**Product: collaborative palletizer for small packing lines**

**Who and why**
- Small food and drinks packers lift cartons onto pallets by hand. They buy from our catalogue and have no robot engineer.
- They need a complete station: robot arm, gripper, controls, pallet stops and guarding.

**Work**
- Cartons of up to 20 kg, 400 x 300 to 600 x 400 mm, at least 200 mm high.
- Two floor-standing pallets, 1,200 x 1,000 x 144 mm, one filled while the other is changed.
- Finished stack 1,800 mm high, pallet included.
- Four cartons a minute, two shifts.

**Site**
- Floor area at most 4.4 x 2.6 m, guarding included.
- Open at the front for pallets and operator. A conveyor 500 mm wide enters at the rear.
- 230 V single phase, taken from a red five-pole 16 A socket (IEC 60309), 3.5 kW; compressed air at 6 bar.
- Indoors, 5 to 40 °C, cardboard dust.
- At most 700 kg complete. A forklift places the machine; its forks are 120 x 50 mm.

**Interfaces and safety**
- Takes other makers' grippers: ISO 9409-1-50-4-M6.
- In automatic running, gaps that close on a hand stay at 100 mm or more (ISO 13854).
- A carton stays held in a stop or power cut. Nothing restarts by itself.

**Business**
- 150 stations a year.
- Factory cost at most €35,000.
- We are a machine builder working mainly in plate and sheet. Tooling for any one part may cost €10,000 at most. Our welded frames come out up to 3 mm from true.

The designer's answer:

**The farthest carton sets the arm**

The pallets stand left and right of a base 750 mm wide, so each starts 375 mm from the centreline. The arm turns at y = 868, near the middle of the pallets' length. The worst carton lies at the outer front corner, its centre 1,225 mm out and 518 mm forward, 1,330 mm from that axis. The tool runs 191 mm to the side of that axis, which leaves 1,316 mm to reach in the arm's plane.

From wrist axis to cup face the tool measures 414 mm. A first-layer carton has its top at 344, so the wrist works at 758. At the top of the stack it works at 2,214.

**Why the column lifts**

I choose links of 815 and 735 mm, together 1,550, and try a fixed column first.

- Shoulder fixed high, at 2,041: the first layer lies 1,283 lower, and the arm reaches only √(1,550² − 1,283²) = 870 mm. It would need 1,838 mm of links, and every joint would grow with them.
- Shoulder fixed midway, at 1,486: both ends are in reach. But the shoulder's cap sweeps a radius of about 374 mm, and a finished stack stands beside it at 375.

So the column lifts by 650 mm. The shoulder works from 1,491 to 2,041. At the top its lowest point is 1,921, above the stack.

**Five axes in three joint sizes**

A carton stays level, so the arm needs three axes for position, one to keep the tool plumb and one to turn it. A sixth would add a joint and do nothing here.

The payload alone asks 20 × 9.81 × 1.55 = 304 N m of the shoulder. With the arm's own weight I estimate 720 N m stretched out and 470 over a cycle.

| Joint | Motor × 160 × 0.65, N m | Gear, mean / peak, N m | Estimated need, cycle / stretched, N m |
|---|---|---|---|
| Base, shoulder | 853 | 586 / 841 | shoulder 470 / 720 |
| Elbow | 447 | 281 / 484 | 200 / 350 |
| Wrist, flange | 130 | 64 / 120 | small while the tool hangs plumb |

The gears set the limits. Hollow strain wave units bring their own output bearing and let the cables through the middle. The shoulder brake holds 7 × 160 = 1,120 N m, 1.5 times the standing load.

Base and shoulder share one cartridge, wrist and flange another. That keeps five joints to three sets of parts.

**Housings, sockets and tubes**

Housings are sand cast in A356 round one core, then milled. Milling from solid would cut away most of the block, and a die for these shapes would not fit the tooling limit. Each output flange enters a socket and is held by radial screws. Two keys carry the torque: at 1,120 N m each bears 6.6 kN on 8 × 8.5 mm, or 97 MPa, where sand-cast A356-T6 yields at about 165. A rubber band covers the screws.

The upper arm is a 6061 tube, 116 × 3 mm. At 720 N m it sees 25 MPa. Its turned ends are bonded and pinned; bond and pin holes are weaker, and their fatigue strength has to be worked out.

The caps are moulded in PC-ABS. The vents over the drive boards lie across the roof's edge, so a two-plate tool forms them without slides. Felt is there to keep cardboard dust out.

**Lift**

The mast is a 150 mm square box with 6 mm walls. Under 850 N m it sees about 5.5 MPa, so stiffness decides. Over the 733 mm above the upper carriages it tilts enough to drop the wrist by about 0.4 mm.

Four carriages run on two size 25 rails. Each rail sits on a pad welded to its upright with 6 mm of stock, twice what a frame may be out of true. Seats and shoulders are milled after welding.

A belt alone could lift the mast, but a broken belt would drop it. I use a 25 × 10 ball screw with a brake on the screw itself. About 140 kg hangs there, 2.2 N m at the screw against the brake's 4. The servo gives 3.2 × 36/24 × 2π/0.010 = 3,016 N before losses; I count on 2,400.

**Base, cabinet and guarding**

The base is a hollow weldment, mainly of 8 and 10 mm S235. A ballast slab would use up the mass limit, so M12 floor anchors, set on site, must hold the moving arm; their pull is still to be calculated. Fork channels cross the base. Yellow box beams stop the pallets at the rear.

Cabinet and column covers are 2 mm sheet, laser-cut and bent, which needs no tooling. Sides and rear get a bought mesh fence. A scanner watches the open front.

**Gripper**

A clamp needs room beside the carton, which a tight layer lacks. Suction works from above. Two extruded bars carry 24 cups of 42 N, 1,008 N against a weight of 196 N. With screw heads the bars measure 340 × 258 mm, inside the smallest carton. The air valve keeps its position without power.

**Cables and air**

The arm runs on 48 V. Two power cores and a bus cable run from drive board to drive board through the hollow joints. A separate loop, plugged at both ends, hangs beside the mast and can be renewed with no joint opened. Air for the gripper runs in an outside hose.

**Assembly and service**

Base first, then column, rails, mast and screw, column cover and cabinet. Joint cartridges are built on the bench, and the arm grows from its foot outward. Each link flange is screwed on before its tube is bonded, while a straight driver still reaches. Later, a hatch opens on the loop and the rear cover unscrews.

**Check against the brief**

- **20 kg cartons:** not shown. A stop at long reach is estimated just under 800 N m against 841, too close for an estimate. It must be worked out again with the vacuum reserve and the wider arm, the speed there cut if it comes out higher, and then tested.
- **Pallet and first layer:** met. With the lift at its lowest working height the arm reaches 1,366 mm; 1,316 is needed.
- **One pallet changed while the other is filled:** missed. The scanner's field closes the whole open front, so the arm stops during a change. Each bay needs its own field and partition, with a monitored limit that keeps the arm out; the arm's way to the conveyor has to be worked out.
- **1,800 mm stack:** met in reach, √(1,550² − 173²) = 1,540 mm against 1,316. Paths round part-built stacks are to be tested.
- **Four a minute, two shifts:** not shown. The 15 s cycle and the gears' life need a calculation, then a test. The shoulder slows from 120°/s to between 90 and 65 at the far corner. When the left stack is full and the right one starts, the lift must be up at pick-up: up to 2.8 s each way.
- **Floor area:** missed with the scanner's field. The hardware takes 3.94 × 2.34 m over post feet and bumper, which leaves 0.26 m. The scanner's field needs more free floor in front: 1.6 m/s × 0.5 s + 1.06 m = 1.86 m from the arm, since it scans only 0.34 m above the floor, and more for the time that scanner and brakes take to respond. May it use the aisle?
- **Open front, 500 mm conveyor:** met, 536 mm between the post feet.
- **Supply:** the arm draws 48 V × 32 A = 1.5 kW in the mean and 48 V × 60 A = 2.9 kW for seconds. With the 1 kW lift that would pass 3.5 kW, so the controller holds the arm to 32 A while the lift drives: 1.5 + 1 = 2.5 kW, which leaves 1 kW for losses and controls. With the lift standing, the arm's 2.9 kW leaves only 0.6. The draw, and what this costs in pace, are to be tested. The red five-pole plug is fitted. The air units take 6 bar.
- **Dust and temperature:** gaskets and filters are fitted, but the lid's 4 mm gap round the mast lets dust in to screw and rails and needs a brush seal. The heat at 40 °C has to be worked out; dust, 5 °C and 40 °C are to be tested.
- **700 kg:** 630 estimated, fence included. Partitions, bay sensors, vacuum reserve and the wider arm must share the other 70; to be checked.
- **Forks:** met, openings 240 × 90 mm for forks of 120 × 50.
- **Gripper face:** met. The flange is 84 mm across, where the standard has 63, so its last 7 mm are turned down to that. This leaves 5 mm of floor at the step. At the 187 N m that the wrist gear's bearing allows, 55 N/mm bend it over a lever of 6.5 mm: 55 × 6.5 × 6 / 5² = 86 MPa, where 6061-T6 yields at 240. The step's sharp corner needs a radius and a fatigue sum.
- **100 mm hand gap:** met over the column's lid, 107 mm with the lift at its working minimum. Parking closes it to 7 mm, so that stretch runs at 10 mm/s with the enabling switch held. Missed at the elbow, where the flared ends of the folding links pass 46 mm apart, at the base, where the upper arm's flange passes the cap at 66 mm, and at the wrist, where the two housings pass at 34 mm; there fence and scanner must keep people away. The links need 54 mm more between them (100 − 46), the upper arm 34 mm more from the base (100 − 66), and the wrist's housings 66 mm more (100 − 34); the wider swing past a stack has to be worked out.
- **Carton held, no self-restart:** missed in a power cut: the valve holds its position, but the cups hold only while the site has air. Every stop latches; to be tested. A power cut may stop the compressor and drop the carton, so the gripper needs a vacuum reserve behind non-return valves, and a release valve; its holding time is to be tested on the leakiest carton. The scanner cannot see into the bays, so someone must check them, press Reset, walk out and press Start. Sensors in both bays must block Start while anyone is inside.
- **Tooling limit and €35,000:** not costed; quotes for 150 stations a year are needed, and for each mould, pattern and die. Shared cartridges, sand castings, slide-free moulds and bent sheet serve both.

Three more points stay open. Beyond 1,400 mm the loaded shoulder exceeds its mean rating and may only pass through or stand on its brake, which the controller must enforce. The arm could swing past the open front and the fence, so monitored limits must hold it in. The conveyor needs its own tunnel to close the rear gap; will the buyer's have one?

The model that follows does not show these changes yet. We will not release it without the vacuum reserve, the bay sensors, the wider gaps, the separate bays, the lid's brush seal, the radius at the tool flange's step and the floor for the scanner's field.

design.py (build123d, millimetres) builds the pieces and their assembly, and ends with product, the parts list, where each made piece names the folder of its shop programs. Its other words: bodies: what moves as one, the first standing still; joins: how the copies of a body hold; joints: a tree, each at 0 in the pose drawn; stops: copies that meet at the end of a range; couples: gears, screws, belts and cables; cables: drawn only; order: each copy with the way it comes from, and how far; show: about six seconds of the product at work; stands: false if it is held, hung or bolted down; mounted: what a wall, door or bench holds; beside: lies by the product; yearly: how many are made in a year; spec: the ratings, loads, sizes and flows of such a product; drives: what moves each axis; tools: tool points with their payload. Part 1 of 7:

FILE: design.py
"""Collaborative palletizer: a five-axis arm on a lifting column, with cabinet, base, pallet stops and fence."""

import math
from collections import defaultdict
from contextlib import contextmanager
from types import SimpleNamespace as Sizes

from build123d import *


PITCH = {3: 0.5, 4: 0.7, 5: 0.8, 6: 1, 8: 1.25, 10: 1.5, 12: 1.75}
CLEAR = {3: 3.4, 4: 4.5, 5: 5.5, 6: 6.6, 8: 9, 10: 11, 12: 13.5}
HEAD = {3: 5.5, 4: 7, 5: 8.5, 6: 10, 8: 13, 10: 16, 12: 18}  # ISO 4762
SINK = {3: 6, 4: 8, 5: 9.5, 6: 11, 8: 14, 10: 18}  # counterbores
KEY = {3: 2.5, 4: 3, 5: 4, 6: 5, 8: 6, 10: 8, 12: 10}
G18, G18_PITCH = 9.73, 0.907  # G1/8 pipe thread
EDGE_BREAK = 0.3  # on cut edges that a hand meets; plates and panels too big to tumble are brushed at the bench

# Base
BASE_W, BASE_L, DECK_Z, DECK_T, PLATE_T = 750, 1720, 150, 10, 8
WEB_H = DECK_Z - DECK_T
WING_W, WING_Y, WING_RIB_X, WING_HOLE_X, WING_HOLE_Z = 1400, 1450, 580, 675, 108
FORK_W, FORK_H, FORK_YS = 240, 90, (645, 1095)
RIB_YS = [y + s * (FORK_W + PLATE_T) / 2 for y in FORK_YS for s in (-1, 1)]
RIB_HOLE, RIB_HOLE_X, RIB_HOLE_Z = 30, 162, 105  # cable ways
DECK_HOLE, DECK_HOLE_Y = 20, 1135
SENSOR_D, SENSOR_L, SENSOR_Y, SENSOR_Z, SENSOR_POCKET, SENSOR_PAD = 18, 50, 1275, 45, 34, 50  # sunk, so that no pallet strikes them
BRACKET_W, BRACKET_H, BRACKET_T, BRACKET_TOE, PAD_T, PAD_H = 80, 74, 10, 75, 12, 90
BRACKET_HOLES = [(x, z) for x in (-25, 25) for z in (28, 55)]
ANCHOR_HOLE = 14  # M12 floor anchor
BEAM, BEAM_WALL, BEAM_L, BEAM_Z, BEAM_X, BEAM_CAP_T = 100, 3, 1370, 80, 383, 6
BEAM_HOLE, BEAM_HOLES = 20, [47 + 100 * k for k in range(7)]
BEAM_SCREWS = BEAM_HOLES[:3]
BEAM_FOOT_T, BEAM_FOOT_TOE, BEAM_CHEEK, BEAM_FOOT_HOLES = 5, 50, 45, [(y, z) for y in (-30, 30) for z in (-28, 28)]

# Bumper
BUMPER_T, BUMPER_Y, BUMPER_HALF, BUMPER_LOW, BUMPER_KNEE, BUMPER_TOP = 2, -177, 124, 14, 62, 202
BUMPER_LEAN, BUMPER_TURN, BUMPER_LIP, BUMPER_R = 13, 45, 14, 6
STRAP_T, STRAP_LOW, STRAP_TOP, STRAP_SCREWS = 8, 20, 130, [(x, z) for x in (-110, 110) for z in (40, 110)]

# Cabinet
SHEET = 2
CAB_W, CAB_Y0, CAB_Y1, CAB_TOP, CAB_KNEE, CAB_CHAMFER = 360, 30, 748, 1166, 884, 25
PLINTH_W, PLINTH_T, PLINTH_RIM = 404, 6, 11
CAB_Z = DECK_Z + PLINTH_T
DESK_RUN = CAB_TOP - CAB_KNEE  # the desk slopes at 45 degrees
CAB_SCREWS = [(s * (PLINTH_W / 2 - PLINTH_RIM), y) for s in (-1, 1) for y in (75, 390, 705)]
DOOR = [(85, 192), (639, 192), (639, 1123), (323, 1123), (85, 885)]
DOOR_GAP, DOOR_DEEP = 3, 15
FOAM_W, FOAM_T, FOAM_GAP, WELD_NUT_H = 12, 3, 2, 6  # the strip that the locks draw the door onto
HINGE_Y, HINGE_ZS, HINGE_L, HINGE_LEAF, HINGE_PIN, HINGE_HOLE_Y, HINGE_HOLE_Z = 640.5, (304, 935), 60, 22, 4, 15, 18
LOCKS, LOCK_CAM, LOCK_RAMP = [(138, 284), (138, 731)], 45, (4, 1.5)
DOOR_PLUGS = {"Red plug": [(589, 1068), (373, 250)], "Black plug": [(379, 1068), (163, 248)]}
PLUG_HOLE, CHAMFER_PLUG_Z = 12, 207
STOP_DEEP, STOP_LIPS = DOOR_DEEP + FOAM_GAP, (11, 11, 11, 11, 23)  # the frame behind each side of the door; the cams bear on the last
VENT, VENT_CUT, VENT_SCREW, VENT_AT, LOUVRES = 150, 120, 68, (262, 348), 15
FAN_AT = (620, 1040)
SCREEN_W, SCREEN_H, SCREEN_UP, SCREEN_BODY = 300, 240, 253, (270, 200, 45)
SCREEN_SCREWS = [(x, y) for x in (-120, 120) for y in (-110, 110)]
CONTROL_UP, CONTROL_PITCH, CONTROL_D = 55, 55, 22  # 22 mm panel holes, IEC 60947-5-1
RESET_Z, ISOLATOR_Z, LAMPS = 784, 654, [(-124, 465), (124, 465)]
GUARD_T, GUARD_W, GUARD_Z0, GUARD_Z1, GUARD_REACH, GUARD_NOSE, GUARD_FLAP = 3, 140, 205, 425, 135, 90, 70
GUARD_SCREWS = [(x, z) for x in (-62, 62) for z in (220, 270, 385)]
SCANNER_Z, SCANNER_SCREWS, SCANNER_WIRE_Z = 228, [(-35, 270), (35, 270)], 250
DOME_Y, DOME_R, DOME_SCREW, DOME_NECK, DOME_NECK_L = -45, 55, 35, 44, 30
CAMERA_WIRE_Z, WIRE_HOLE = 445, 10
WINDOW_X, WINDOW_Z, WINDOW_D = (-140, 120), 260, 56  # cable ways into the column
PANEL_T, PANEL_X, PANEL_Y, PANEL_Z, BOSS_H = 4, 159, (115, 622), (210, 895), 15  # mounting plate
PANEL_SCREWS = [(y, z) for y in (130, 610) for z in (225, 880)]
DIN_L, DIN_AT, DIN_SCREWS = 480, (370, 600), (-232, 232)  # EN 60715 rail, 35 x 7.5
# Switchgear as (y, z, width, height, depth), the clipped units without z, since the rail sets it; screwed units have an ear above and below
SCREWED = {"Robot controller": (480, 795, 240, 160, 70), "Lift drive": (290, 795, 60, 160, 150), "Braking resistor": (190, 795, 40, 160, 25),
           "Arm supply": (465, 385, 280, 180, 65), "Brake chopper": (296, 385, 40, 160, 40), "Motion monitor": (215, 385, 60, 140, 110)}
CLIPPED = {"Breaker": (175, 36, 85, 70), "Mains filter": (225, 45, 90, 70), "Control supply": (290, 63, 125, 113), "Safety relay": (350, 45, 100, 115),
           "Contactor": (400, 45, 85, 90), "Arm breaker": (484, 18, 85, 70), "Line fuse": (498, 8, 60, 55), "Terminal row": (548, 90, 55, 45)}
CONTACTOR_PITCH, EAR = 50, 12
DECK_EARTH, COLUMN_EARTH, HOOD_EARTH, DOOR_EARTHS, CABINET_EARTH = (40, 690), (65, 815), (940, 400), ((590, 620), (700, 620)), (680, 600)  # studs

# Column cladding
HOOD_Y0, HOOD_SEAM, HOOD_Y1, HOOD_TAIL = 750, 983, 1163, 25
HOOD_SCREWS = [(s * (PLINTH_W / 2 - PLINTH_RIM), y) for s in (-1, 1) for y in (785, 990, 1150)]
LID_GAP = 4  # round the mast's sleeve, too narrow for a finger
BAFFLE_W, BAFFLE_H, BAFFLE_TIE = 140, 48, 12
COVER_POST, COVER_ZS = 45, (340, 1040)  # the rear half comes off, to reach belt, screw, rails and cables
HATCH_Y, HATCH_Z, HATCH_LAP = (790, 945), (250, 840), 20  # in the right flank, over the lift loop's clamps and its lower plug
HATCH_SCREWS = [(y, z) for y in (HATCH_Y[0] - HATCH_LAP / 2, HATCH_Y[1] + HATCH_LAP / 2) for z in (HATCH_Z[0], sum(HATCH_Z) / 2, HATCH_Z[1])]
GLAND_X, GLAND_Z, GLAND_D, GLAND_PLATE_T, GLAND_PLATE_W, GLAND_NOTCH = -147, 215, 20, 5, 58, 32
# The air units hang outside, on a plate in the rear cover's notch, as (x, z, width, height, depth)
AIR_UNITS = {"Air regulator": (30, 270, 50, 150, 55), "Air valve": (-30, 270, 35, 110, 45)}
AIR_PLATE_W, AIR_PLATE_TOP, AIR_PLATE_LAP, AIR_GLANDS = 140, 420, 10, [(-30, 390), (-30, 188), (0, 390)]  # for the air, the valve's lead and the pendant's
PENDANT_W, PENDANT_L, PENDANT_H, PENDANT_AT = 60, 140, 38, (187, 1570)  # it lies on the rear deck, in the coil of its lead

# Lift
AXIS_Y, STROKE = 868, 650
COLUMN_FOOT, COLUMN_FOOT_T = (290, 795, 1155), 20
COLUMN_Z = DECK_Z + COLUMN_FOOT_T
COLUMN_SCREWS = [(s * x, y) for s in (-1, 1) for x, y in ((125, 815), (125, 915), (105, 1141))]
UPRIGHT_W, UPRIGHT_D, UPRIGHT_WALL, UPRIGHT_R, UPRIGHT_L, SKIM = 60, 100, 8, 12, 980, 1
RAIL_X, RAIL_L, RAIL_Z, RAIL_PITCH, RAIL_W, RAIL_H, BLOCK_H, BLOCK_HOLES = 105, 960, 185, 60, 23, 22, 40, 35  # size 25 profile rail
RAIL_HOLES = [RAIL_PITCH * (k + 0.5) for k in range(RAIL_L // RAIL_PITCH)]
MAST, MAST_WALL, MAST_R, MAST_Z, MAST_TOP, MAST_PLATE, MAST_PLATE_T, MAST_HOLE = 150, 6, 12, 310, 1173, 200, 17, 60
MAST_PILOT, MAST_PILOT_H, MAST_PIN, MAST_CLAMP_PCD = 100, 3, (86, 0), 76  # left standing when the plate is faced
SLEEVE_Z, SLEEVE_RING_T = 502, 5
# The lift's loop is a harness of its own, with a plug and an air union at each end. It hangs between two split clamps
LOOP_X, LOOP_MAST_X, LOOP_Z, LOOP_MAST_Z, LOOP_ARM_T, LOOP_ARM_W, LOOP_GLAND = 153, 40, 660, 288, 8, 36, 16
PLUG_W, PLUG_T, PLUG_L, PLUG_NOSE, CORE_PITCH, CORE_SIDES, SOCKET_SCREW, SOCKET_T = 24, 14, 30, 10, 7, (-1, 1, 0), 18, 3  # 48 V and return lie to each side of the bus
AIR_TUBE, UNION_D, UNION_L, COLUMN_PLUG_Y, COLUMN_PLUG_Z = 8, 14, 36, 859, 740
LOOP_YS = [COLUMN_PLUG_Y + CORE_PITCH * side for side in CORE_SIDES] + [888]
LOOP_CLAMP_L, LOOP_CLAMP_H, LOOP_CLAMP_T, LOOP_CLAMP_SCREWS = 84, 20, 10, [(-34, 0), (34, 0)]
SADDLE_W, SADDLE_H, SADDLE_T, SADDLE_Z, BLOCK_ZS = 264, 300, 20, 195, (240, 440)
SADDLE_Y = AXIS_Y + MAST / 2
RAIL_Y = SADDLE_Y + SADDLE_T - SKIM + BLOCK_H
SADDLE_HOLES = [(s * RAIL_X + u * BLOCK_HOLES / 2, z + v * BLOCK_HOLES / 2) for s in (-1, 1) for z in BLOCK_ZS for u in (-1, 1) for v in (-1, 1)]
CLAMP_HOLES = [(x, y) for x in (-118, 118) for y in (105, 135)]  # beside the mast: they hold the weldment on the mill's two risers
SEAT_W, TAIL_BEARING, TAIL_RING, TAIL_COLLAR = 90, (17, 40, 12), 24.4, 22  # bearing 6203, which passes the nut shelf; the collar bears on its inner ring alone
RAIL_PAD_W, RAIL_PAD_T, RAIL_STOCK, RAIL_SHOULDER = 40, 20, 6, 4  # a flat bar on each upright; its stock is twice what the welded column may be out
RAIL_OVERHANG = 15  # the pad ends short of its rail, so that a stiff face mill runs out above the foot
UPRIGHT_Y = RAIL_Y + RAIL_PAD_T - RAIL_STOCK
SCREW_Y, SCREW_D, SCREW_LEAD, JOURNAL, DRIVE_END = 1010, 25, 10, 20, 17
NUT_D, NUT_L, NUT_FLANGE, NUT_FLANGE_T, NUT_FLATS, NUT_PCD, NUT_ANGLES = 40, 85, 62, 12, 48, 51, (0, 45, 135, 180, 225, 315)  # DIN 69051
SHELF_W, SHELF_T, SHELF_Z, SHELF_BACK, SHELF_SLOT, SHELF_SCREW_X, SHELF_GRIP = 130, 40, 346, 1050, 2, 48, 30
SHELF_Y, SHELF_PLAY = SADDLE_Y + SADDLE_T - SHELF_SLOT, 0.5  # the shelf bears on the slot's upper flank, and the play lies under it
SPAN = 2 * RAIL_X - UPRIGHT_W
CROSS_T, HEAD_Z, HEAD_Y, HEAD_SEAT, TAIL_Z, TAIL_Y, TAIL_W = 15, 1075, (971, 1058), 80, 255, (968, 1058), 100
TAIL_FLOAT, TAIL_SLIP = (CROSS_T - TAIL_BEARING[2]) / 2, 0.01  # the outer ring may slide so far each way in its seat
TIE_H, TIE_T, TIE_SEAT, TIE_SCREW_X = 40, 20, 110, 35
BRAKE_D, BRAKE_L, BRAKE_PCD, BRAKE_END, BRAKE_STEPS = 87, 42.3, 72, 14, (6, 12, 24)  # on the screw itself; flange, disc and hub end at these heights
SUPPORT, SUPPORT_PILOT, SUPPORT_HOLES, SUPPORT_L = 76, 63, 58, 30
MOTOR_PLATE_T, MOTOR_Z, MOTOR_PLATE_Y, SERVO, SERVO_PILOT, SERVO_PCD, SERVO_L, SERVO_FLANGE, SERVO_SHAFT = 8, 1108, (1062, 1154), 80, 70, 90, 175, 12, 19
BELT_PITCH, BELT_W, BELT_SPAN, SCREW_TEETH, MOTOR_TEETH, PULLEY_Z, PULLEY_L = 5, 15, 99.5, 36, 24, 1120, 27  # HTD 5M belt of 70 teeth
BUFFER, BUFFER_POST, BUFFERS_LOW, BUFFERS_HIGH = 25, 15, [(-60, 953), (60, 953)], [(-52, 1030), (52, 1030)]  # 13 of rail are left beyond each
HOME_AT, HOME_SCREWS = (0, 935), (-8, -20)

# Arm
FOOT_PLATE_T, FOOT_BOLTS, FOOT_H, FOOT_PCD, FOOT_PORT_Z, FOOT_PORT_TURN = 35, 160, 84, 140, 28, -38
FOOT_SINK, FOOT_PIN, FOOT_PIN_ANGLE = (SINK[8], 15), 8, 22.5
PIN_TIGHT = 0.02  # comes off the hole that holds a dowel
BOX_W, BOX_L, BOX_H, BOX_LOW, BOX_WALL, BOX_EAR, BOX_EAR_T, BOX_UP = 120, 195, 56, 7, 3, 72, 8, 18  # BOX_LOW and BOX_UP: its floor and its ears, over the foot plate's underside
# Under the box the base socket sits in the foot plate's rear face. The loop comes out beside it, by a duct that is open below and passes its plug
BASE_SOCKET_X, BASE_SOCKET_D, DUCT_X, DUCT_W, DUCT_H = 25, 20, -25, 30, 24
AIR_LANES, AIR_LEVEL = (DUCT_X - 10.5, DUCT_X + 10.5), DUCT_H - 4.5  # the air goes out to its union and back, in the duct's upper corners
OUTLET_W, OUTLET_H, OUTLET_T, OUTLET_UP, OUTLET_SCREW = 90, 44, 10, 28, 36  # the cover on the foot plate's left
JOINT_GAP, SEAM_SLOPE, GASKET_T, GASKET_GAP, SEAL_W, CAP_DRAFT, CAP_FLOOR = 1, 12, 1, 0.85, 7, 1, 4.5
UPPER_ARM, FOREARM = 815, 735
BASE_TURN, SHOULDER_RISE, FOREARM_LEAN, TOOL_TURN = -3, 14, -3, -55
STACK_ANGLES, THIRDS, BOARD_ANGLES, READER_TURN = (30, 150, 270), (0, 120, 240), (30, 150, 210, 330), 30  # THIRDS: the brake's screws and the bridge's legs
BOARD_T, READER_T, RING_T, READER_LEAD_ANGLE, BRAKE_LEAD_ANGLE, BEARING_FLOAT = 1.6, 2, 5, 68, 285, 0.5
BRIDGE_T, BRIDGE_LIP, BOARD_GAP, GAP_PAD_T, TIE_W, BEND = 8, 2.5, 3, 3.5, 3.6, 3.15  # BEND: a cable's radius, in diameters
# Inside a cap. CORE_EDGE: its round, in outer radii, which runs below the vents, so that the mould's blades shut on the core at 6 degrees
CORE_EDGE, CORE_OVER, CORE_RIDGE, BOSS_ROOT, ROOF_ROOT = 1.2, 0.5, 50, 2, 1.5
VENTS, FILTER_T = 7, 1.5  # slots in each flank of a cap
# Board sockets with their plugs in, whose leads leave sideways at level; no plug fits another kind of socket, and each passes its cable tube beside the other leads
SOCKETS = {"Power socket": Sizes(wide=16, deep=8, high=20, level=16, pins=2, pitch=8, hole=2.7), "Motor socket": Sizes(wide=21, deep=8, high=20, level=16, pins=3, pitch=6.5, hole=2.7),
           "Small power socket": Sizes(wide=10, deep=5, high=13, level=10.5, pins=2, pitch=5, hole=1.8), "Small motor socket": Sizes(wide=14, deep=5, high=13, level=10.5, pins=3, pitch=4.2, hole=1.5),
           "Signal socket": Sizes(wide=12, deep=5, high=20, level=16, pins=5, pitch=2, hole=0.8), "Small signal socket": Sizes(wide=9, deep=4, high=14, level=11.5, pins=5, pitch=1.5, hole=0.7),
           "Input socket": Sizes(wide=7, deep=4, high=14, level=11.5, pins=4, pitch=1.25, hole=0.5), "Tie anchor": Sizes(wide=6, deep=2, high=6, level=2.6, pins=2, pitch=4.5, hole=0.8),
           "Brake socket": Sizes(wide=7, deep=5, high=12, level=9, pins=2, pitch=3, hole=0.8), "Encoder socket": Sizes(wide=8, deep=4.5, high=10, level=8, pins=4, pitch=1.5, hole=0.7)}
# Bearings, brake, encoders, bridge and board of the three big joints and of the two wrist joints
# bridge: radii of its legs' inside, pilot and outside. cores: where 48 V, return and bus lie in the tube, and their diameters. plugs: (socket, x, y, the way its leads leave)
BIG = Sizes(name="Arm", bearing=(35, 47, 7), inner=39, shoulder=38, hub=34, ring=33, bore=28, tube=26, tube_wall=2.5, tube_bearing=(25, 32, 4), wall=11, screw=4,
            brake_r=40, brake_seat=19, brake_pcd=66, brake_screw=25, ring_r=25, reader_r=29, reader_lead=38, stack_r=54, post=30, reader_gap=10,
            bridge=(47, 58, 60), leg=25, leg_screw=50, grip=22, pad=(-56, -18, -16, 16), board_r=60, board_hole=24, motor_r=50, motor_lead=4.5, side_way=64.5,
            cores=((2.4, 2.6, 4.5), (-2.4, 2.6, 4.5), (0, -2.9, 5.5)),
            plugs={"centre": ("Power socket", 0, 22, 270), "side": ("Power socket", 40, 7.5, 0), "centre bus": ("Signal socket", 0, -24, 90), "side bus": ("Signal socket", 40, -7.5, 0),
                   "motor": ("Motor socket", -37, 0, 180), "wrists": ("Small power socket", 50, 7.5, 0)})
LITTLE = Sizes(name="Wrist", bearing=(20, 32, 7), inner=23.8, shoulder=21.5, hub=19.5, ring=19, bore=17, tube=16, tube_wall=2, tube_bearing=(15, 21, 4), wall=11, screw=3,
               brake_r=26, brake_seat=11, brake_pcd=43, brake_screw=16, ring_r=16, reader_r=19, reader_lead=25.5, stack_r=33.5, post=20, reader_gap=12,
               bridge=(29, 36.5, 38.5), leg=18, leg_screw=40, grip=14, pad=(-35, -10, -9, 9), board_r=40, board_hole=16, motor_r=30, motor_lead=2.5, side_way=42.5,
               cores=((1.6, 1.7, 3), (-1.6, 1.7, 3), (0, -2.1, 4)),
               plugs={"centre": ("Small power socket", 0, 14.5, 270), "side": ("Small power socket", 26, 5.5, 0), "centre bus": ("Small signal socket", 0, -17.5, 90), "side bus": ("Small signal socket", 26, -6.5, 0),
                      "motor": ("Small motor socket", -22.5, 0, 180), "tool": ("Input socket", 13, -17.5, 90)})
for rear in (BIG, LITTLE):
    rear.bridge_h = rear.post + rear.reader_gap + READER_T
    rear.plugs["anchor"] = ("Tie anchor", rear.board_r - 5, -1, 90)
    for key, name, angle in (("brake", "Brake socket", BRAKE_LEAD_ANGLE), ("motor encoder", "Encoder socket", READER_LEAD_ANGLE), ("output encoder", "Encoder socket", READER_LEAD_ANGLE + READER_TURN)):
        rear.plugs[key] = (name, rear.stack_r * math.cos(math.radians(angle)), rear.stack_r * math.sin(math.radians(angle)), angle)
# The three joint sizes: the shell, then reducer, motor, brake and output flange
# The reducers are the largest stock hollow units that enter these shells, in their high-torque version. In N m: average bounds the cubic mean over a cycle,
# peak each start, stop and standing load, tilt the moment on the output bearing. With 20 kg the shoulder sees 720 stretched out and about 470 over a cycle, the elbow 350 and 200.
# Each brake holds 1.5 times the worst standing load, and slips below the momentary limit of its gear (1530, 892, 191).
# A diamond shim (friction 0.4) lies between reducer and output flange, and a steel ring under the screws' heads. With 10, 7 and 4.3 kN left in a screw,
# that face holds 2110, 1210 and 316 N m, about twice what the brakes do.
# Of the spots round a socket, two have a key (width, height, length) and the others a screw. The screws draw the slotted wall onto the spigot, and the keys alone bear the brake's torque.
SHIM_T, KEY_PLAY = 0.2, 0.04
LARGE = Sizes(name="Shoulder", r=92, length=230, branch_z=98, swell=28, swell_r=78, swell_z=24, seam_z=182, shell=5, edge=10, facet=9, cap_screw=4,
              size=40, ratio=160, efficiency=0.65, average=586, peak=841, tilt=849, od=175, flange=14, pcd=158, count=12, screw=6, screw_l=30, body=140, depth=40, out_z=30, shaft_l=79, bore=46, shaft=55,
              out_d=118, out_pcd=88, out_count=12, out_screw=6, out_screw_l=25, in_d=64, in_pcd=55, in_screw=4, in_screw_l=40,
              stator=115, stack=50, winding=6.5, gap_d=87, rotor=72, torque=8.2, rpm=3200, stack_z=76, wall_z=134, carrier=123, sleeve=146, collar=5, ring=20, brake=7, brake_h=24,
              seal=177, spigot=160, socket=16, band_r=89, band=175, radial=5, radial_l=16, spots=24, key=(12, 8, 25), washer=2, rear=BIG, gear_grams=(3680, 1370, 1330), motor_grams=(1470, 680), brake_grams=(580, 75))
MEDIUM = Sizes(name="Elbow", r=78, length=202, branch_z=86, swell=30, swell_r=62, swell_z=24, seam_z=160, shell=5, edge=9, facet=7, cap_screw=4,
               size=32, ratio=160, efficiency=0.65, average=281, peak=484, tilt=580, od=147, flange=11, pcd=132, count=12, screw=5, screw_l=25, body=117, depth=32.5, out_z=25, shaft_l=65.5, bore=36, shaft=44,
               out_d=97, out_pcd=72, out_count=12, out_screw=5, out_screw_l=25, in_d=54, in_pcd=47, in_screw=4, in_screw_l=20,
               stator=115, stack=25, winding=6.5, gap_d=87, rotor=72, torque=4.3, rpm=4000, stack_z=64, wall_z=97, carrier=121, sleeve=123, collar=5, ring=17, brake=3.5, brake_h=20,
               seal=149, spigot=135, socket=16, band_r=75.5, band=148, radial=5, radial_l=16, spots=18, key=(12, 8, 25), washer=3, rear=BIG, gear_grams=(1740, 960, 870), motor_grams=(919, 367), brake_grams=(480, 60))
SMALL = Sizes(name="Wrist", r=52, length=166, branch_z=75, swell=20, swell_r=42, swell_z=19, seam_z=138, shell=4.5, edge=6, facet=4, cap_screw=3,
              size=20, ratio=160, efficiency=0.65, average=64, peak=120, tilt=187, od=95, flange=8, pcd=84, count=12, screw=3, screw_l=18, body=74, depth=25.5, out_z=19, shaft_l=51.5, bore=21, shaft=26,
              out_d=62, out_pcd=46, out_count=8, out_screw=4, out_screw_l=20, in_d=34, in_pcd=28.5, in_screw=3, in_screw_l=12,
              stator=70, stack=18, winding=5, gap_d=51, rotor=40, torque=1.25, rpm=5600, stack_z=51, wall_z=76, carrier=77, sleeve=78, collar=4, ring=12, brake=1, brake_h=14,
              seal=97, spigot=85, socket=13, band_r=48.5, band=95, radial=4, radial_l=12, spots=14, key=(6, 6, 14), washer=1.5, rear=LITTLE, gear_grams=(570, 310, 270), motor_grams=(271, 113), brake_grams=(150, 20))
for j in (LARGE, MEDIUM, SMALL):  # heights in a joint, from the housing's mouth toward its cap
    j.flange_z = SEAL_W + j.screw + j.flange
    j.seat_z = j.flange_z + j.collar
    j.ring_z = j.seat_z + j.ring
    j.output_z = j.flange_z - j.out_z
    j.input_z = j.output_z - 1 + j.shaft_l
    j.end_z = -JOINT_GAP - j.socket
    j.rear_z = j.wall_z + j.rear.wall
    j.reader_zs = (j.rear_z + j.rear.post, j.rear_z + j.rear.post + j.rear.reader_gap)
    j.bridge_z = j.rear_z + j.rear.bridge_h
    j.board_z = j.bridge_z + BRIDGE_T + BOARD_GAP
    j.bearing_z = j.rear_z - BEARING_FLOAT - j.rear.bearing[2]
    j.hub_screw_z = j.input_z + j.in_screw_l - j.in_screw - 2
    j.face_z = j.output_z - SHIM_T
    j.rated = min(j.average, math.floor(j.torque * j.ratio * j.efficiency))  # what the joint gives all day
    j.speed = round(6 * j.rpm / j.ratio)
KNUCKLE = Sizes(name="Elbow end", r=78, length=216, branch_z=95, swell=0, seam_z=180, shell=5, edge=6, facet=14, cap_screw=4, ring_z=MEDIUM.socket + 5)
# Link tubes and their flared ends
UPPER = Sizes(name="Upper arm", tube=116, wall=3, flange=146, pcd=130, count=10, screw=6, screw_l=20, pilot=96, rim=11, flare=34, sleeve=40, hose_off=34)
LOWER = Sizes(name="Forearm", tube=96, wall=3, flange=126, pcd=110, count=8, screw=5, screw_l=20, pilot=80, rim=12, flare=40, sleeve=40, hose_off=55)  # its taller holders lead the hose past the wrist's cap
PILOT_L, PLUG_COLLAR, LEAD_IN, SLIP = 4, 4, 0.5, 0.12  # SLIP comes off each pilot that enters a milled bore
BOND_LINE, LINK_PIN, CROSS_PIN_AT, CROSS_PINS = 0.2, 6, 23, 4  # the pins clock each end and back its glue up; the hose clamps cover them
# Each housing's branch: its radius, how far it reaches, and the joint or tube that it takes
BASE_BRANCH = Sizes(r=90, reach=132, joint=LARGE, link=None)
SHOULDER_BRANCH = Sizes(r=73, reach=108, joint=None, link=UPPER)
KNUCKLE_BRANCH = Sizes(r=73, reach=92, joint=None, link=UPPER)
ELBOW_BRANCH = Sizes(r=63, reach=92, joint=None, link=LOWER)
WRIST_BRANCH = Sizes(r=50, reach=66, joint=SMALL, link=None)
UPPER.length = UPPER_ARM - SHOULDER_BRANCH.reach - KNUCKLE_BRANCH.reach - 2 * UPPER.flare
LOWER.length = FOREARM - ELBOW_BRANCH.reach - LOWER.flare - WRIST_BRANCH.reach - PLUG_COLLAR
HOSE, CLAMP_W, CLAMP_T, CLAMP_WORM = 22, 16, 0.8, -45
UPPER_CLAMPS, LOWER_CLAMPS = [(18, 90), (520, 90)], [(18, 290), (508, 350)]  # along the tube, and round it
ELBOW_REACH, HOSE_END, HOSE_END_Z, HOSE_END_TURN, HOSE_END_SCREW = 52, 115, 34, 43, 22

# Tool
TOOL_FLANGE_L, TOOL_FLANGE_R, TOOL_FLOOR = 44, 42, 12
TOOL_PORT_D, TOOL_PORT_Z = 12, -25.5  # M12 x 1: the tool lead's board plug passes it
ISO_PCD, ISO_PILOT, ISO_PIN, ISO_RIM, ISO_RIM_L = 50, 31.5, 6, 63, 7  # ISO 9409-1-50-4-M6
STEM_D, STEM_L, STEM_FLANGE, STEM_FLANGE_T, STEM_FILLET = 32, 190, 75, 10, 4
PLATE_PCD, PLATE_TURN = 62, 22.5  # the tool plate's screws come from below
TOOL_PLATE, TOOL_PLATE_T, TOOL_SCREW_X = (130, 256), 10, 50
BAR_L, BAR_W, BAR_H, BAR_Y, BAR_WALLS, BAR_WEB, BAR_BOSS, BAR_DUCT = 290, 120, 45, 65, (2.5, 4, 5), 10, 9, 8
TOOL_SCREWS = [(s * TOOL_SCREW_X, u * BAR_Y) for s in (-1, 1) for u in (-1, 1)]
BAR_SCREWS = [(s * (BAR_W / 2 - 5), u * (BAR_H / 2 - 5)) for s in (-1, 1) for u in (-1, 1)] + [(0, 0)]
EDGE_SCREWS = [(s * TOOL_SCREW_X, u * (BAR_W - BAR_BOSS - 1) / 2) for s in (-1, 1) for u in (-1, 1)]  # in a bar's upper corners; the outer pair holds the plate's edge
CAP_PORTS = (-10, 10)  # two blanked ports in each flank of an end cap
BAR_CAP_T, CUP_D, CUP_H, CUP_PITCH, CUP_ROW, EJECTOR_AT = 20, 40, 49, 45, 30, (110, 30)
CUPS = [(CUP_PITCH * (k - 2.5), s * CUP_ROW) for k in range(6) for s in (-1, 1)]
FOAM_TOOL, FOAM_AT, FOAM_TURN, FOAM_LAYERS = (370, 240), (-778, 1029), -37, (18, 35, 10, 25)

# Fence
POST, POST_H, POST_GAP, FENCE_FRONT, FENCE_X, FENCE_BAR, FENCE_LOW, FENCE_TOP, FENCE_MID, MESH, WIRE = 50, 2000, 5, 10, 1900, 19, 100, 1995, 1060, 50, 3
SIDE_PANEL, BACK_PANEL, CLIP_ZS, CLIP_OFF, KEYHOLE_Z = 1000, 1500, (470, 1680), 17, 930


UP, DOWN = (Align.CENTER, Align.CENTER, Align.MIN), (Align.CENTER, Align.CENTER, Align.MAX)
CUT = Mode.SUBTRACT


def sin(degrees):
    return math.sin(math.radians(degrees))


def cos(degrees):
    return math.cos(math.radians(degrees))


def tan(degrees):
    return math.tan(math.radians(degrees))


def polar(r, angle, z=0):
    return (r * cos(angle), r * sin(angle), z)


def circle_of(pcd, count, z=0, start=0):
    return [polar(pcd / 2, start + 360 * k / count, z) for k in range(count)]


def square_of(side, z=0):
    return [(x * side / 2, y * side / 2, z) for x in (-1, 1) for y in (-1, 1)]


def at(origin, z_dir=(0, 0, 1), x_dir=None):
    return Plane(origin=origin, x_dir=x_dir, z_dir=z_dir).location


def inset(points, by):
    """A convex, counter-clockwise outline with its sides moved inward; by is one size, or one for each side."""
    by = by if isinstance(by, (list, tuple)) else [by] * len(points)
    sides = []
    for a, b, d in zip(points, points[1:] + points[:1], by):
        length = math.dist(a, b)
        nx, ny = (a[1] - b[1]) / length, (b[0] - a[0]) / length
        sides.append((nx, ny, nx * a[0] + ny * a[1] + d))
    return [((c * e - b * f) / (a * e - b * d), (a * f - c * d) / (a * e - b * d)) for (a, b, c), (d, e, f) in zip(sides[-1:] + sides, sides)]


def rectangle(x0, x1, y0, y1):
    return [(x0, y0), (x1, y0), (x1, y1), (x0, y1)]


def outline(points, plane=Plane.XY, radius=0):
    if sum(a[0] * b[1] - a[1] * b[0] for a, b in zip(points, points[1:] + points[:1])) < 0:
        points = points[::-1]
    with BuildSketch(plane) as sketch:
        Polygon(*points, align=None)
        if radius:
            fillet(sketch.vertices(), radius)
    return sketch.sketch


def slab(points, t, plane=Plane.XY, radius=0, mode=Mode.ADD):
    extrude(outline(points, plane, radius), amount=t, dir=plane.z_dir, mode=mode)


def block(x0, x1, y0, y1, z0, z1, radius=0, mode=Mode.ADD):
    slab(rectangle(x0, x1, y0, y1), z1 - z0, Plane.XY.offset(z0), radius, mode)


def turned(profile, mode=Mode.ADD):
    """Revolves a profile of (radius, z) about the z axis."""
    revolve(outline(list(dict.fromkeys(profile)), Plane.XZ), Axis.Z, mode=mode)


def rod(d, z0, z1, place=Location(), mode=Mode.ADD):
    with Locations(place * Pos(0, 0, z0)):
        Cylinder(d / 2, z1 - z0, align=UP, mode=mode)


def drafted(d, z0, z1, place, mode=Mode.ADD):
    """A rod that widens upward from the diameter d."""
    with Locations(place * Pos(0, 0, z0)):
        Cone(d / 2, d / 2 + (z1 - z0) * tan(CAP_DRAFT), z1 - z0, align=UP, mode=mode)


def ring_profile(r0, r1, z0, z1, edge=0.4):
    """A ring's section with its edges broken."""
    return [(r0 + edge, z0), (r1 - edge, z0), (r1, z0 + edge), (r1, z1 - edge), (r1 - edge, z1), (r0 + edge, z1), (r0, z1 - edge), (r0, z0 + edge)]


def holes(d, points, t, plane=Plane.XY):
    """Through holes in a plate of thickness t that lies on the plane."""
    with Locations(*[plane.location * Pos(p[0], p[1], 0) for p in points]):
        Cylinder(d / 2, t, align=UP, mode=CUT)


def blind(d, depth, places):
    """Holes that enter each place along its -z."""
    with Locations(*places):
        Cylinder(d / 2, depth, align=DOWN, mode=CUT)


def tapped(d, depth, places):
    """Blind threads, with the tap drill's depth beyond them."""
    blind(d, depth, places)
    blind(d - PITCH[d], depth + 2 * PITCH[d], places)


def dowel_holes(d, depth, places):
    """Blind and reamed, with room for the drill's point."""
    blind(d, depth + 0.3 * d, places)


def facing_down(points):
    return [at(p, (0, 0, -1)) for p in points]


def fold(plane, a, b, angle, leg, t=SHEET, r=None):
    """Bends a leg off the edge a-b of a sheet that lies on the plane, left of that edge; a positive angle folds it up.
    leg is a length, or the leg's outline; the leg's own plane (x from b to a, y outward) is returned."""
    r, n = r or t, plane.z_dir
    start, end = plane.from_local_coords(a), plane.from_local_coords(b)
    hinge = Axis(start + n * (t + r if angle > 0 else -r), (start - end) * math.copysign(1, angle))
    revolve(Face(Wire.make_polygon([start, end, end + n * t, start + n * t])), hinge, abs(angle))
    swung = Location(hinge.position) * Location((0, 0, 0), hinge.direction, abs(angle)) * Location(-hinge.position)
    side = Plane(swung * at(end, n, start - end))
    slab(leg if isinstance(leg, list) else rectangle(0, math.dist(a, b), 0, leg), t, side)
    return side


def setback(angle, t=SHEET, r=None):
    """From a bend's outside corner to where the flat ends."""
    return ((r or t) + t) * tan(angle / 2)


def shortened(a, b, by):
    step = by / math.dist(a, b)
    return [(p[0] + (q[0] - p[0]) * step, p[1] + (q[1] - p[1]) * step) for p, q in ((a, b), (b, a))]


def break_edges(sheet, size, open_holes=False, outside=None):
    """Chamfers the outline and the cut-outs of the sheet that is being built; its round holes only if they stay open, its bend reliefs never. Size 0 leaves it as the laser cuts it.
    Both sides are done, or only the one that faces outside, where the inner edges are the roots of corner welds."""
    beside, cut = defaultdict(list), []
    for face in sheet.faces():
        for edge in face.edges():
            beside[edge].append(face)
    skin = [face for face in sheet.faces().sort_by(SortBy.AREA)[-2:] if not outside or face.normal_at().dot(Vector(outside)) > 0]
    for face in skin:  # it grows along the bends
        for edge in face.edges():
            other = next((f for f in beside[edge] if f != face), face)
            if other.normal_at(edge @ 0.5).dot(face.normal_at(edge @ 0.5)) < 0.99:
                cut += [edge] * ((open_holes or not edge.is_closed) and edge.length > 2 * SHEET)
            elif other not in skin:
                skin.append(other)
    if size:
        chamfer(cut, size)


# ---------------------------------------------------------------- base, beams and bumper

def make_deck(edge=EDGE_BREAK):
    half, wing = BASE_W / 2, WING_W / 2
    with BuildPart() as deck:
        slab([(-half, 0), (half, 0), (half, WING_Y), (wing, WING_Y), (wing, BASE_L), (-wing, BASE_L), (-wing, WING_Y), (-half, WING_Y)], DECK_T, radius=1)
        holes(6, CAB_SCREWS + HOOD_SCREWS + [DECK_EARTH], DECK_T)
        holes(10, COLUMN_SCREWS, DECK_T)
        holes(DECK_HOLE, [(s * RIB_HOLE_X, DECK_HOLE_Y) for s in (-1, 1)], DECK_T)
        break_edges(deck, edge)
    return deck.part


def make_side_plate(edge=EDGE_BREAK):
    with BuildPart() as plate:
        block(PLATE_T, BASE_L - PLATE_T, 0, WEB_H, 0, PLATE_T)
        for y in FORK_YS:
            block(y - FORK_W / 2, y + FORK_W / 2, -FORK_H, FORK_H, 0, PLATE_T, radius=5, mode=CUT)
        holes(SENSOR_POCKET, [(SENSOR_Y, SENSOR_Z)], PLATE_T)
        break_edges(plate, edge)
    return plate.part


def make_sensor_pad():
    with BuildPart() as pad:
        block(-SENSOR_PAD / 2, SENSOR_PAD / 2, -SENSOR_PAD / 2, SENSOR_PAD / 2, 0, PLATE_T, radius=3)
        holes(SENSOR_D, [(0, 0)], PLATE_T)
    return pad.part


def make_front_plate(edge=EDGE_BREAK):
    with BuildPart() as plate:
        block(-BASE_W / 2, BASE_W / 2, 0, WEB_H, 0, PLATE_T)
        holes(8, STRAP_SCREWS, PLATE_T)
        break_edges(plate, edge)
    return plate.part


def make_rear_plate(edge=EDGE_BREAK):
    with BuildPart() as plate:
        block(-WING_W / 2, WING_W / 2, 0, WEB_H, 0, PLATE_T)
        holes(BEAM_HOLE, [(s * WING_HOLE_X, WING_HOLE_Z) for s in (-1, 1)], PLATE_T)
        break_edges(plate, edge, open_holes=True)
    return plate.part


def make_wing_plate(edge=EDGE_BREAK):
    with BuildPart() as plate:
        block(BASE_W / 2, WING_W / 2, 0, WEB_H, 0, PLATE_T)
        holes(8, [(BEAM_X + x, BEAM_Z) for x in BEAM_SCREWS], PLATE_T)
        break_edges(plate, edge)
    return plate.part


def make_wing_rib():
    with BuildPart() as rib:
        block(WING_Y + PLATE_T, BASE_L - PLATE_T, 0, WEB_H, 0, PLATE_T)
    return rib.part


def make_rib():
    with BuildPart() as rib:
        block(PLATE_T - BASE_W / 2, BASE_W / 2 - PLATE_T, 0, WEB_H, 0, PLATE_T)
        holes(RIB_HOLE, [(s * RIB_HOLE_X, RIB_HOLE_Z) for s in (-1, 1)], PLATE_T)
    return rib.part


def make_bracket_pad():
    with BuildPart() as pad:
        block(-BRACKET_W / 2, BRACKET_W / 2, BRACKET_T, PAD_H, 0, PAD_T, radius=3)
        holes(10, BRACKET_HOLES, PAD_T)
    return pad.part


def make_bracket_web():
    with BuildPart() as web:
        block(-BRACKET_W / 2, BRACKET_W / 2, BRACKET_T, BRACKET_H, 0, BRACKET_T)
        holes(CLEAR[10], BRACKET_HOLES, BRACKET_T)
    return web.part


def make_bracket_toe():
    with BuildPart() as toe:
        block(-BRACKET_W / 2, BRACKET_W / 2, -BRACKET_TOE, 0, 0, BRACKET_T)
        fillet(toe.edges().filter_by(Axis.Z).group_by(Axis.Y)[0], 15)
        with BuildSketch():
            with Locations((0, 28 - BRACKET_TOE)):
                SlotCenterToCenter(12, ANCHOR_HOLE)
        extrude(amount=BRACKET_T, mode=CUT)
    return toe.part


def make_beam():
    with BuildPart() as beam:
        with BuildSketch(Plane.YZ):
            RectangleRounded(BEAM, BEAM, 2 * BEAM_WALL)
            RectangleRounded(BEAM - 2 * BEAM_WALL, BEAM - 2 * BEAM_WALL, BEAM_WALL, mode=CUT)
        extrude(amount=BEAM_L)
        blind(BEAM_HOLE, BEAM_WALL, [at((x, -BEAM / 2, 0), (0, -1, 0)) for x in BEAM_HOLES])
        chamfer(beam.faces().sort_by(Axis.Y)[0].edges().filter_by(GeomType.CIRCLE), EDGE_BREAK)
        blind(CLEAR[8], BEAM_WALL, [at((x, BEAM / 2, 0), (0, 1, 0)) for x in BEAM_SCREWS])
    return beam.part


def make_beam_cap():
    with BuildPart() as cap:
        block(-BEAM / 2, BEAM / 2, -BEAM / 2, BEAM / 2, 0, BEAM_CAP_T, radius=2 * BEAM_WALL)
        holes(6, BEAM_FOOT_HOLES, BEAM_CAP_T)
    return cap.part


def make_beam_foot():
    t, back = BEAM_FOOT_T, setback(90, BEAM_FOOT_T, 6)
    with BuildPart() as foot:
        block(-BEAM / 2, BEAM / 2, back - BEAM_Z, BEAM / 2, 0, t)
        holes(CLEAR[6], BEAM_FOOT_HOLES, t)
        toe = fold(Plane.XY, (-BEAM / 2, back - BEAM_Z), (BEAM / 2, back - BEAM_Z), 90, BEAM_FOOT_TOE - back, t, 6)
        holes(ANCHOR_HOLE, [(BEAM / 2, BEAM_FOOT_TOE - back - 17)], t, toe)
    return foot.part


def make_beam_cheek():
    """Two stand under a beam's outer end."""
    with BuildPart() as cheek:
        block(-BEAM_CHEEK / 2, BEAM_CHEEK / 2, 0, BEAM_Z - BEAM / 2, 0, BEAM_WALL)
    return cheek.part


def bumper_facet(ends):
    """A skirt, a leaning face and a lip, with x along the facet, y up and z inward. ends(inward) gives where it starts and stops in x at that depth."""
    t, r = BUMPER_T, BUMPER_R
    knee, brow = setback(BUMPER_LEAN, t, r), setback(90 - BUMPER_LEAN, t, r)
    slope = (BUMPER_TOP - BUMPER_KNEE) / cos(BUMPER_LEAN) - knee - brow
    deep = t + (knee + slope) * sin(BUMPER_LEAN)
    (a, b), (c, d), (e, f) = ends(t + 0.3), ends(deep), ends(deep + r)
    g, h = ends(deep + r + BUMPER_LIP)
    with BuildPart() as facet:
        block(a, b, BUMPER_LOW, BUMPER_KNEE - knee, 0, t)
        face = fold(Plane.XY, (b, BUMPER_KNEE - knee), (a, BUMPER_KNEE - knee), BUMPER_LEAN, [(0, 0), (b - a, 0), (d - a, slope - 8), (f - a, slope), (e - a, slope), (c - a, slope - 8)], t, r)
        fold(face, (f - a, slope), (e - a, slope), 90 - BUMPER_LEAN, [(0, 0), (f - e, 0), (h - e, BUMPER_LIP), (g - e, BUMPER_LIP)], t, r)
    return facet.part


BUMPER_SIDE = 0.3 - (BUMPER_Y + STRAP_T) / sin(BUMPER_TURN)


def make_bumper_nose():
    return bumper_facet(lambda inward: (inward * tan(BUMPER_TURN / 2) - BUMPER_HALF, BUMPER_HALF - inward * tan(BUMPER_TURN / 2)))


def make_bumper_left():
    return bumper_facet(lambda inward: (inward * tan(BUMPER_TURN / 2), BUMPER_SIDE - inward / tan(BUMPER_TURN)))


def make_bumper_right():
    with BuildPart() as cheek:
        add(make_bumper_left())
        mirror(about=Plane.YZ, mode=Mode.REPLACE)
    return cheek.part


def make_bumper_strap(edge=EDGE_BREAK):
    half = BUMPER_HALF + BUMPER_SIDE * cos(BUMPER_TURN) - 2
    side = [(half, STRAP_LOW), (half, BUMPER_KNEE), (half - (STRAP_TOP - BUMPER_KNEE) * tan(BUMPER_LEAN) / cos(BUMPER_TURN), STRAP_TOP)]
    with BuildPart() as strap:
        slab(side + [(-x, z) for x, z in side[::-1]], STRAP_T)
        holes(CLEAR[8], STRAP_SCREWS, STRAP_T)
        break_edges(strap, edge)
    return strap.part


# ---------------------------------------------------------------- cabinet

SPINE_HALF = CAB_W / 2 - CAB_CHAMFER - SHEET * tan(22.5)
CAB_PROFILE = [(CAB_Y0, CAB_Z), (CAB_Y1, CAB_Z), (CAB_Y1, CAB_TOP), (CAB_Y0 + DESK_RUN, CAB_TOP), (CAB_Y0, CAB_KNEE)]
FRONT = Plane((0, CAB_Y0, 0), (1, 0, 0), (0, -1, 0))  # the outer faces, z outward
DESK = Plane((0, CAB_Y0, CAB_KNEE), (1, 0, 0), (0, -1, 1))
ROOF = Plane.XY.offset(CAB_TOP)
CONTROLS = [(CONTROL_PITCH * k, CONTROL_UP) for k in range(-2, 3)]
HINGE_SCREWS = {s: [(HINGE_Y + s * HINGE_HOLE_Y, z + u * HINGE_HOLE_Z) for z in HINGE_ZS for u in (-1, 1)] for s in (-1, 1)}


def make_cabinet_spine(edge=EDGE_BREAK):
    back, w = setback(45), SPINE_HALF
    front, desk, roof = (p.offset(-SHEET) for p in (FRONT, DESK, ROOF))
    slope = DESK_RUN / cos(45) - 2 * back
    with BuildPart() as spine:
        slab(rectangle(-w, w, CAB_Z, CAB_KNEE - back), SHEET, front)
        leg = fold(front, (w, CAB_KNEE - back), (-w, CAB_KNEE - back), -45, slope)
        fold(leg, (2 * w, slope), (0, slope), -45, CAB_Y1 - CAB_Y0 - DESK_RUN - back)
        holes(CONTROL_D + 0.3, [(0, RESET_Z), (0, ISOLATOR_Z)], SHEET, front)
        holes(CLEAR[4], GUARD_SCREWS, SHEET, front)
        holes(CLEAR[5], SCANNER_SCREWS, SHEET, front)
        holes(WIRE_HOLE, [(0, SCANNER_WIRE_Z), (0, CAMERA_WIRE_Z)], SHEET, front)
        holes(CONTROL_D + 0.3, CONTROLS, SHEET, desk)
        wide, high = SCREEN_BODY[0] / 2 + 1, SCREEN_BODY[1] / 2 + 1
        slab(rectangle(-wide, wide, SCREEN_UP - high, SCREEN_UP + high), SHEET, desk, 2, CUT)
        holes(CLEAR[4], [(x, SCREEN_UP + y) for x, y in SCREEN_SCREWS], SHEET, desk)
        holes(CONTROL_D + 0.3, LAMPS, SHEET, roof)
        break_edges(spine, edge, outside=(0, -1, 0))
    return spine.part


def cabinet_side(turn):
    """A side with its three chamfer flanges, x to the rear and y up; turn is 45 for the left side and -45 for the right."""
    edge = CAB_CHAMFER + setback(45)
    flat = inset(CAB_PROFILE, [0, 0, edge, edge, edge])
    leg = CAB_CHAMFER / cos(45) - setback(45) - SHEET * tan(22.5)
    mitre = (leg + SHEET) * cos(45) * tan(22.5) - 0.1  # a root gap for the weld
    with BuildPart() as side:
        slab(flat, SHEET)
        for a, b, at_a, at_b in ((flat[2], flat[3], 0, mitre), (flat[3], flat[4], mitre, mitre), (flat[4], flat[0], mitre, 0)):
            relief_a, relief_b = (SHEET * bool(end) for end in (at_a, at_b))
            a, b = shortened(a, b, relief_a)[0], shortened(a, b, relief_b)[1]
            length, out_a, out_b = math.dist(a, b), at_a + relief_a, at_b + relief_b
            fold(Plane.XY, a, b, turn, [(0, 0), (length, 0), (length + out_a, leg), (-out_b, leg)])
        blind(PLUG_HOLE, SHEET, [chamfer_plug(turn)])
    return side.part


def chamfer_plug(turn):
    out = -1 if turn > 0 else 1
    return at((CAB_Y0 + CAB_CHAMFER / 2, CHAMFER_PLUG_Z, (SHEET if out > 0 else 0) - out * CAB_CHAMFER / 2), (-1, 0, out))

def vent_opening(centre):
    y, z = centre
    block(y - VENT_CUT / 2, y + VENT_CUT / 2, z - VENT_CUT / 2, z + VENT_CUT / 2, 0, SHEET, 3, CUT)
    holes(CLEAR[4], [(y + u, z + v) for u, v, _ in square_of(2 * VENT_SCREW)], SHEET)


def make_cabinet_left(edge=EDGE_BREAK):
    with BuildPart() as side:
        add(cabinet_side(45))
        slab(inset(DOOR, -DOOR_GAP), SHEET, radius=2, mode=CUT)
        holes(CLEAR[4], HINGE_SCREWS[1], SHEET)
        break_edges(side, edge, outside=(0, 0, -1))
    return side.part


def make_cabinet_right(edge=EDGE_BREAK):
    with BuildPart() as side:
        add(cabinet_side(-45))
        vent_opening(FAN_AT)
        break_edges(side, edge, outside=(0, 0, 1))
    return side.part


def make_cabinet_back():
    w, top, corner = CAB_W / 2 - SHEET, CAB_TOP - SHEET, CAB_CHAMFER - SHEET * (1 - tan(22.5)) + 0.3
    with BuildPart() as back:
        slab([(-w, CAB_Z), (w, CAB_Z), (w, top - corner), (w - corner, top), (corner - w, top), (-w, top - corner)], SHEET)
        holes(WINDOW_D, [(x, WINDOW_Z) for x in WINDOW_X], SHEET)
    return back.part


def make_cabinet_plinth(edge=EDGE_BREAK):
    w, corner = PLINTH_W / 2, PLINTH_W / 2 - CAB_W / 2 + CAB_CHAMFER - 6
    with BuildPart() as plinth:
        slab([(corner - w, CAB_Y0 - 2), (w - corner, CAB_Y0 - 2), (w, CAB_Y0 + corner - 15), (w, CAB_Y1 + 1), (-w, CAB_Y1 + 1), (-w, CAB_Y0 + corner - 15)], PLINTH_T)
        block(25 - CAB_W / 2, CAB_W / 2 - 25, CAB_Y0 + 30, CAB_Y1 - 25, 0, PLINTH_T, 15, CUT)
        holes(CLEAR[6], CAB_SCREWS, PLINTH_T)
        break_edges(plinth, edge)
    return plinth.part


def make_door(edge=EDGE_BREAK):
    flat = inset(DOOR, setback(90))
    with BuildPart() as door:
        slab(flat, SHEET)
        for a, b in zip(flat, flat[1:] + flat[:1]):
            fold(Plane.XY, *shortened(a, b, 2), 90, DOOR_DEEP - setback(90))
        holes(CLEAR[4], HINGE_SCREWS[-1], SHEET)
        holes(CONTROL_D + 0.3, LOCKS, SHEET)
        holes(PLUG_HOLE, sum(DOOR_PLUGS.values(), []), SHEET)
        vent_opening(VENT_AT)
        break_edges(door, edge)
    return door.part


def make_door_stop():
    """A frame behind the whole opening, welded to the side by its five legs; it carries the seal."""
    flat = inset(DOOR, setback(90) - DOOR_GAP - 1 - SHEET)
    with BuildPart() as stop:
        slab(flat, SHEET)
        for a, b in zip(flat, flat[1:] + flat[:1]):
            fold(Plane.XY, *shortened(a, b, 2), -90, STOP_DEEP - setback(90))
        slab(inset(DOOR, STOP_LIPS), SHEET, radius=3, mode=CUT)
    return stop.part


def unit_screws(name):
    _, _, wide, high, _ = (SCREWED | AIR_UNITS)[name]
    across = (0,) if wide < 100 else (20 - wide / 2, wide / 2 - 20)
    return [(u, s * (high + EAR) / 2) for u in across for s in (-1, 1)]


def make_mounting_plate():
    with BuildPart() as plate:
        block(*PANEL_Y, *PANEL_Z, 0, PANEL_T, radius=5)
        holes(CLEAR[6], PANEL_SCREWS, PANEL_T)
        holes(4, [(SCREWED[name][0] + u, SCREWED[name][1] + v) for name in SCREWED for u, v in unit_screws(name)], PANEL_T)
        holes(4, [(DIN_AT[0] + u, DIN_AT[1]) for u in DIN_SCREWS], PANEL_T)
    return plate.part


def make_scanner_guard():
    t, w, nose, back = GUARD_T, GUARD_W / 2, GUARD_NOSE / 2, setback(90, GUARD_T)
    reach, top, middle = GUARD_REACH - 2 * back, GUARD_Z1 - back, CAB_Y0 - DOME_Y - back
    side = [(w, GUARD_Z0), (w, top - 22), (nose, top - t), (nose, top)]
    with BuildPart() as guard:
        slab(side + [(-x, z) for x, z in side[::-1]], t)
        shelf = fold(Plane.XY, (nose, top), (-nose, top), 90, reach, t)
        rod(2 * DOME_R - 2, 0, t, shelf.location * Pos(nose, middle - t))
        fold(shelf, (2 * nose, reach), (0, reach), 90, GUARD_FLAP - back, t)
        fillet(guard.edges().filter_by(Axis.Z).group_by(Axis.Z)[-1].group_by(Axis.Y)[0], 6)
        holes(CLEAR[4], GUARD_SCREWS, t)
        holes(CLEAR[5], SCANNER_SCREWS, t)
        holes(WIRE_HOLE, [(0, SCANNER_WIRE_Z)], t)
        holes(CLEAR[4], [(nose + s * DOME_SCREW, middle) for s in (-1, 1)], t, shelf)
        holes(DOME_NECK + 1, [(nose, middle)], t, shelf)
    return guard.part


# ---------------------------------------------------------------- column cladding

HOOD_TOP, LID_SEAM = CAB_TOP - SHEET, AXIS_Y + MAST_PLATE / 2 + LID_GAP
COVER_SCREWS = [(s * RAIL_X, z) for s in (-1, 1) for z in COVER_ZS]


def channel(wide, z0, z1, deep):
    """A U of sheet: x across, y up, its legs along +z."""
    w = wide / 2 - setback(90)
    with BuildPart() as half:
        block(-w, w, z0, z1, 0, SHEET)
        fold(Plane.XY, (w, z0), (w, z1), 90, deep - setback(90))
        fold(Plane.XY, (-w, z1), (-w, z0), 90, deep - setback(90))
    return half.part


def make_hood_front(edge=EDGE_BREAK):
    with BuildPart() as half:
        add(channel(CAB_W, CAB_Z, HOOD_TOP, HOOD_SEAM - HOOD_Y0 - 1))
        holes(WINDOW_D, [(-x, WINDOW_Z) for x in WINDOW_X], SHEET)
        flank = Plane((SHEET - CAB_W / 2, 0, -HOOD_Y0), (0, 0, 1), (-1, 0, 0))
        slab(rectangle(*HATCH_Y, *HATCH_Z), SHEET, flank, 10, CUT)
        holes(CLEAR[4], HATCH_SCREWS, SHEET, flank)
        break_edges(half, edge)
    return half.part


def make_hood_hatch(edge=EDGE_BREAK):
    with BuildPart() as hatch:
        slab(inset(rectangle(*HATCH_Y, *HATCH_Z), -HATCH_LAP), SHEET, radius=10)
        holes(CLEAR[4], HATCH_SCREWS, SHEET)
        break_edges(hatch, edge)
    return hatch.part


def make_hood_rear(edge=EDGE_BREAK):
    w, air = GLAND_NOTCH / 2, AIR_PLATE_W / 2 - AIR_PLATE_LAP
    with BuildPart() as half:
        add(channel(CAB_W, CAB_Z, HOOD_TOP, HOOD_Y1 - HOOD_SEAM - 1))
        block(GLAND_X - w, GLAND_X + w, DECK_Z - w, GLAND_Z + w, 0, SHEET, 6, CUT)
        block(-air, air, DECK_Z - w, AIR_PLATE_TOP - AIR_PLATE_LAP, 0, SHEET, 6, CUT)
        holes(CLEAR[6], COVER_SCREWS, SHEET)
        break_edges(half, edge)
    return half.part
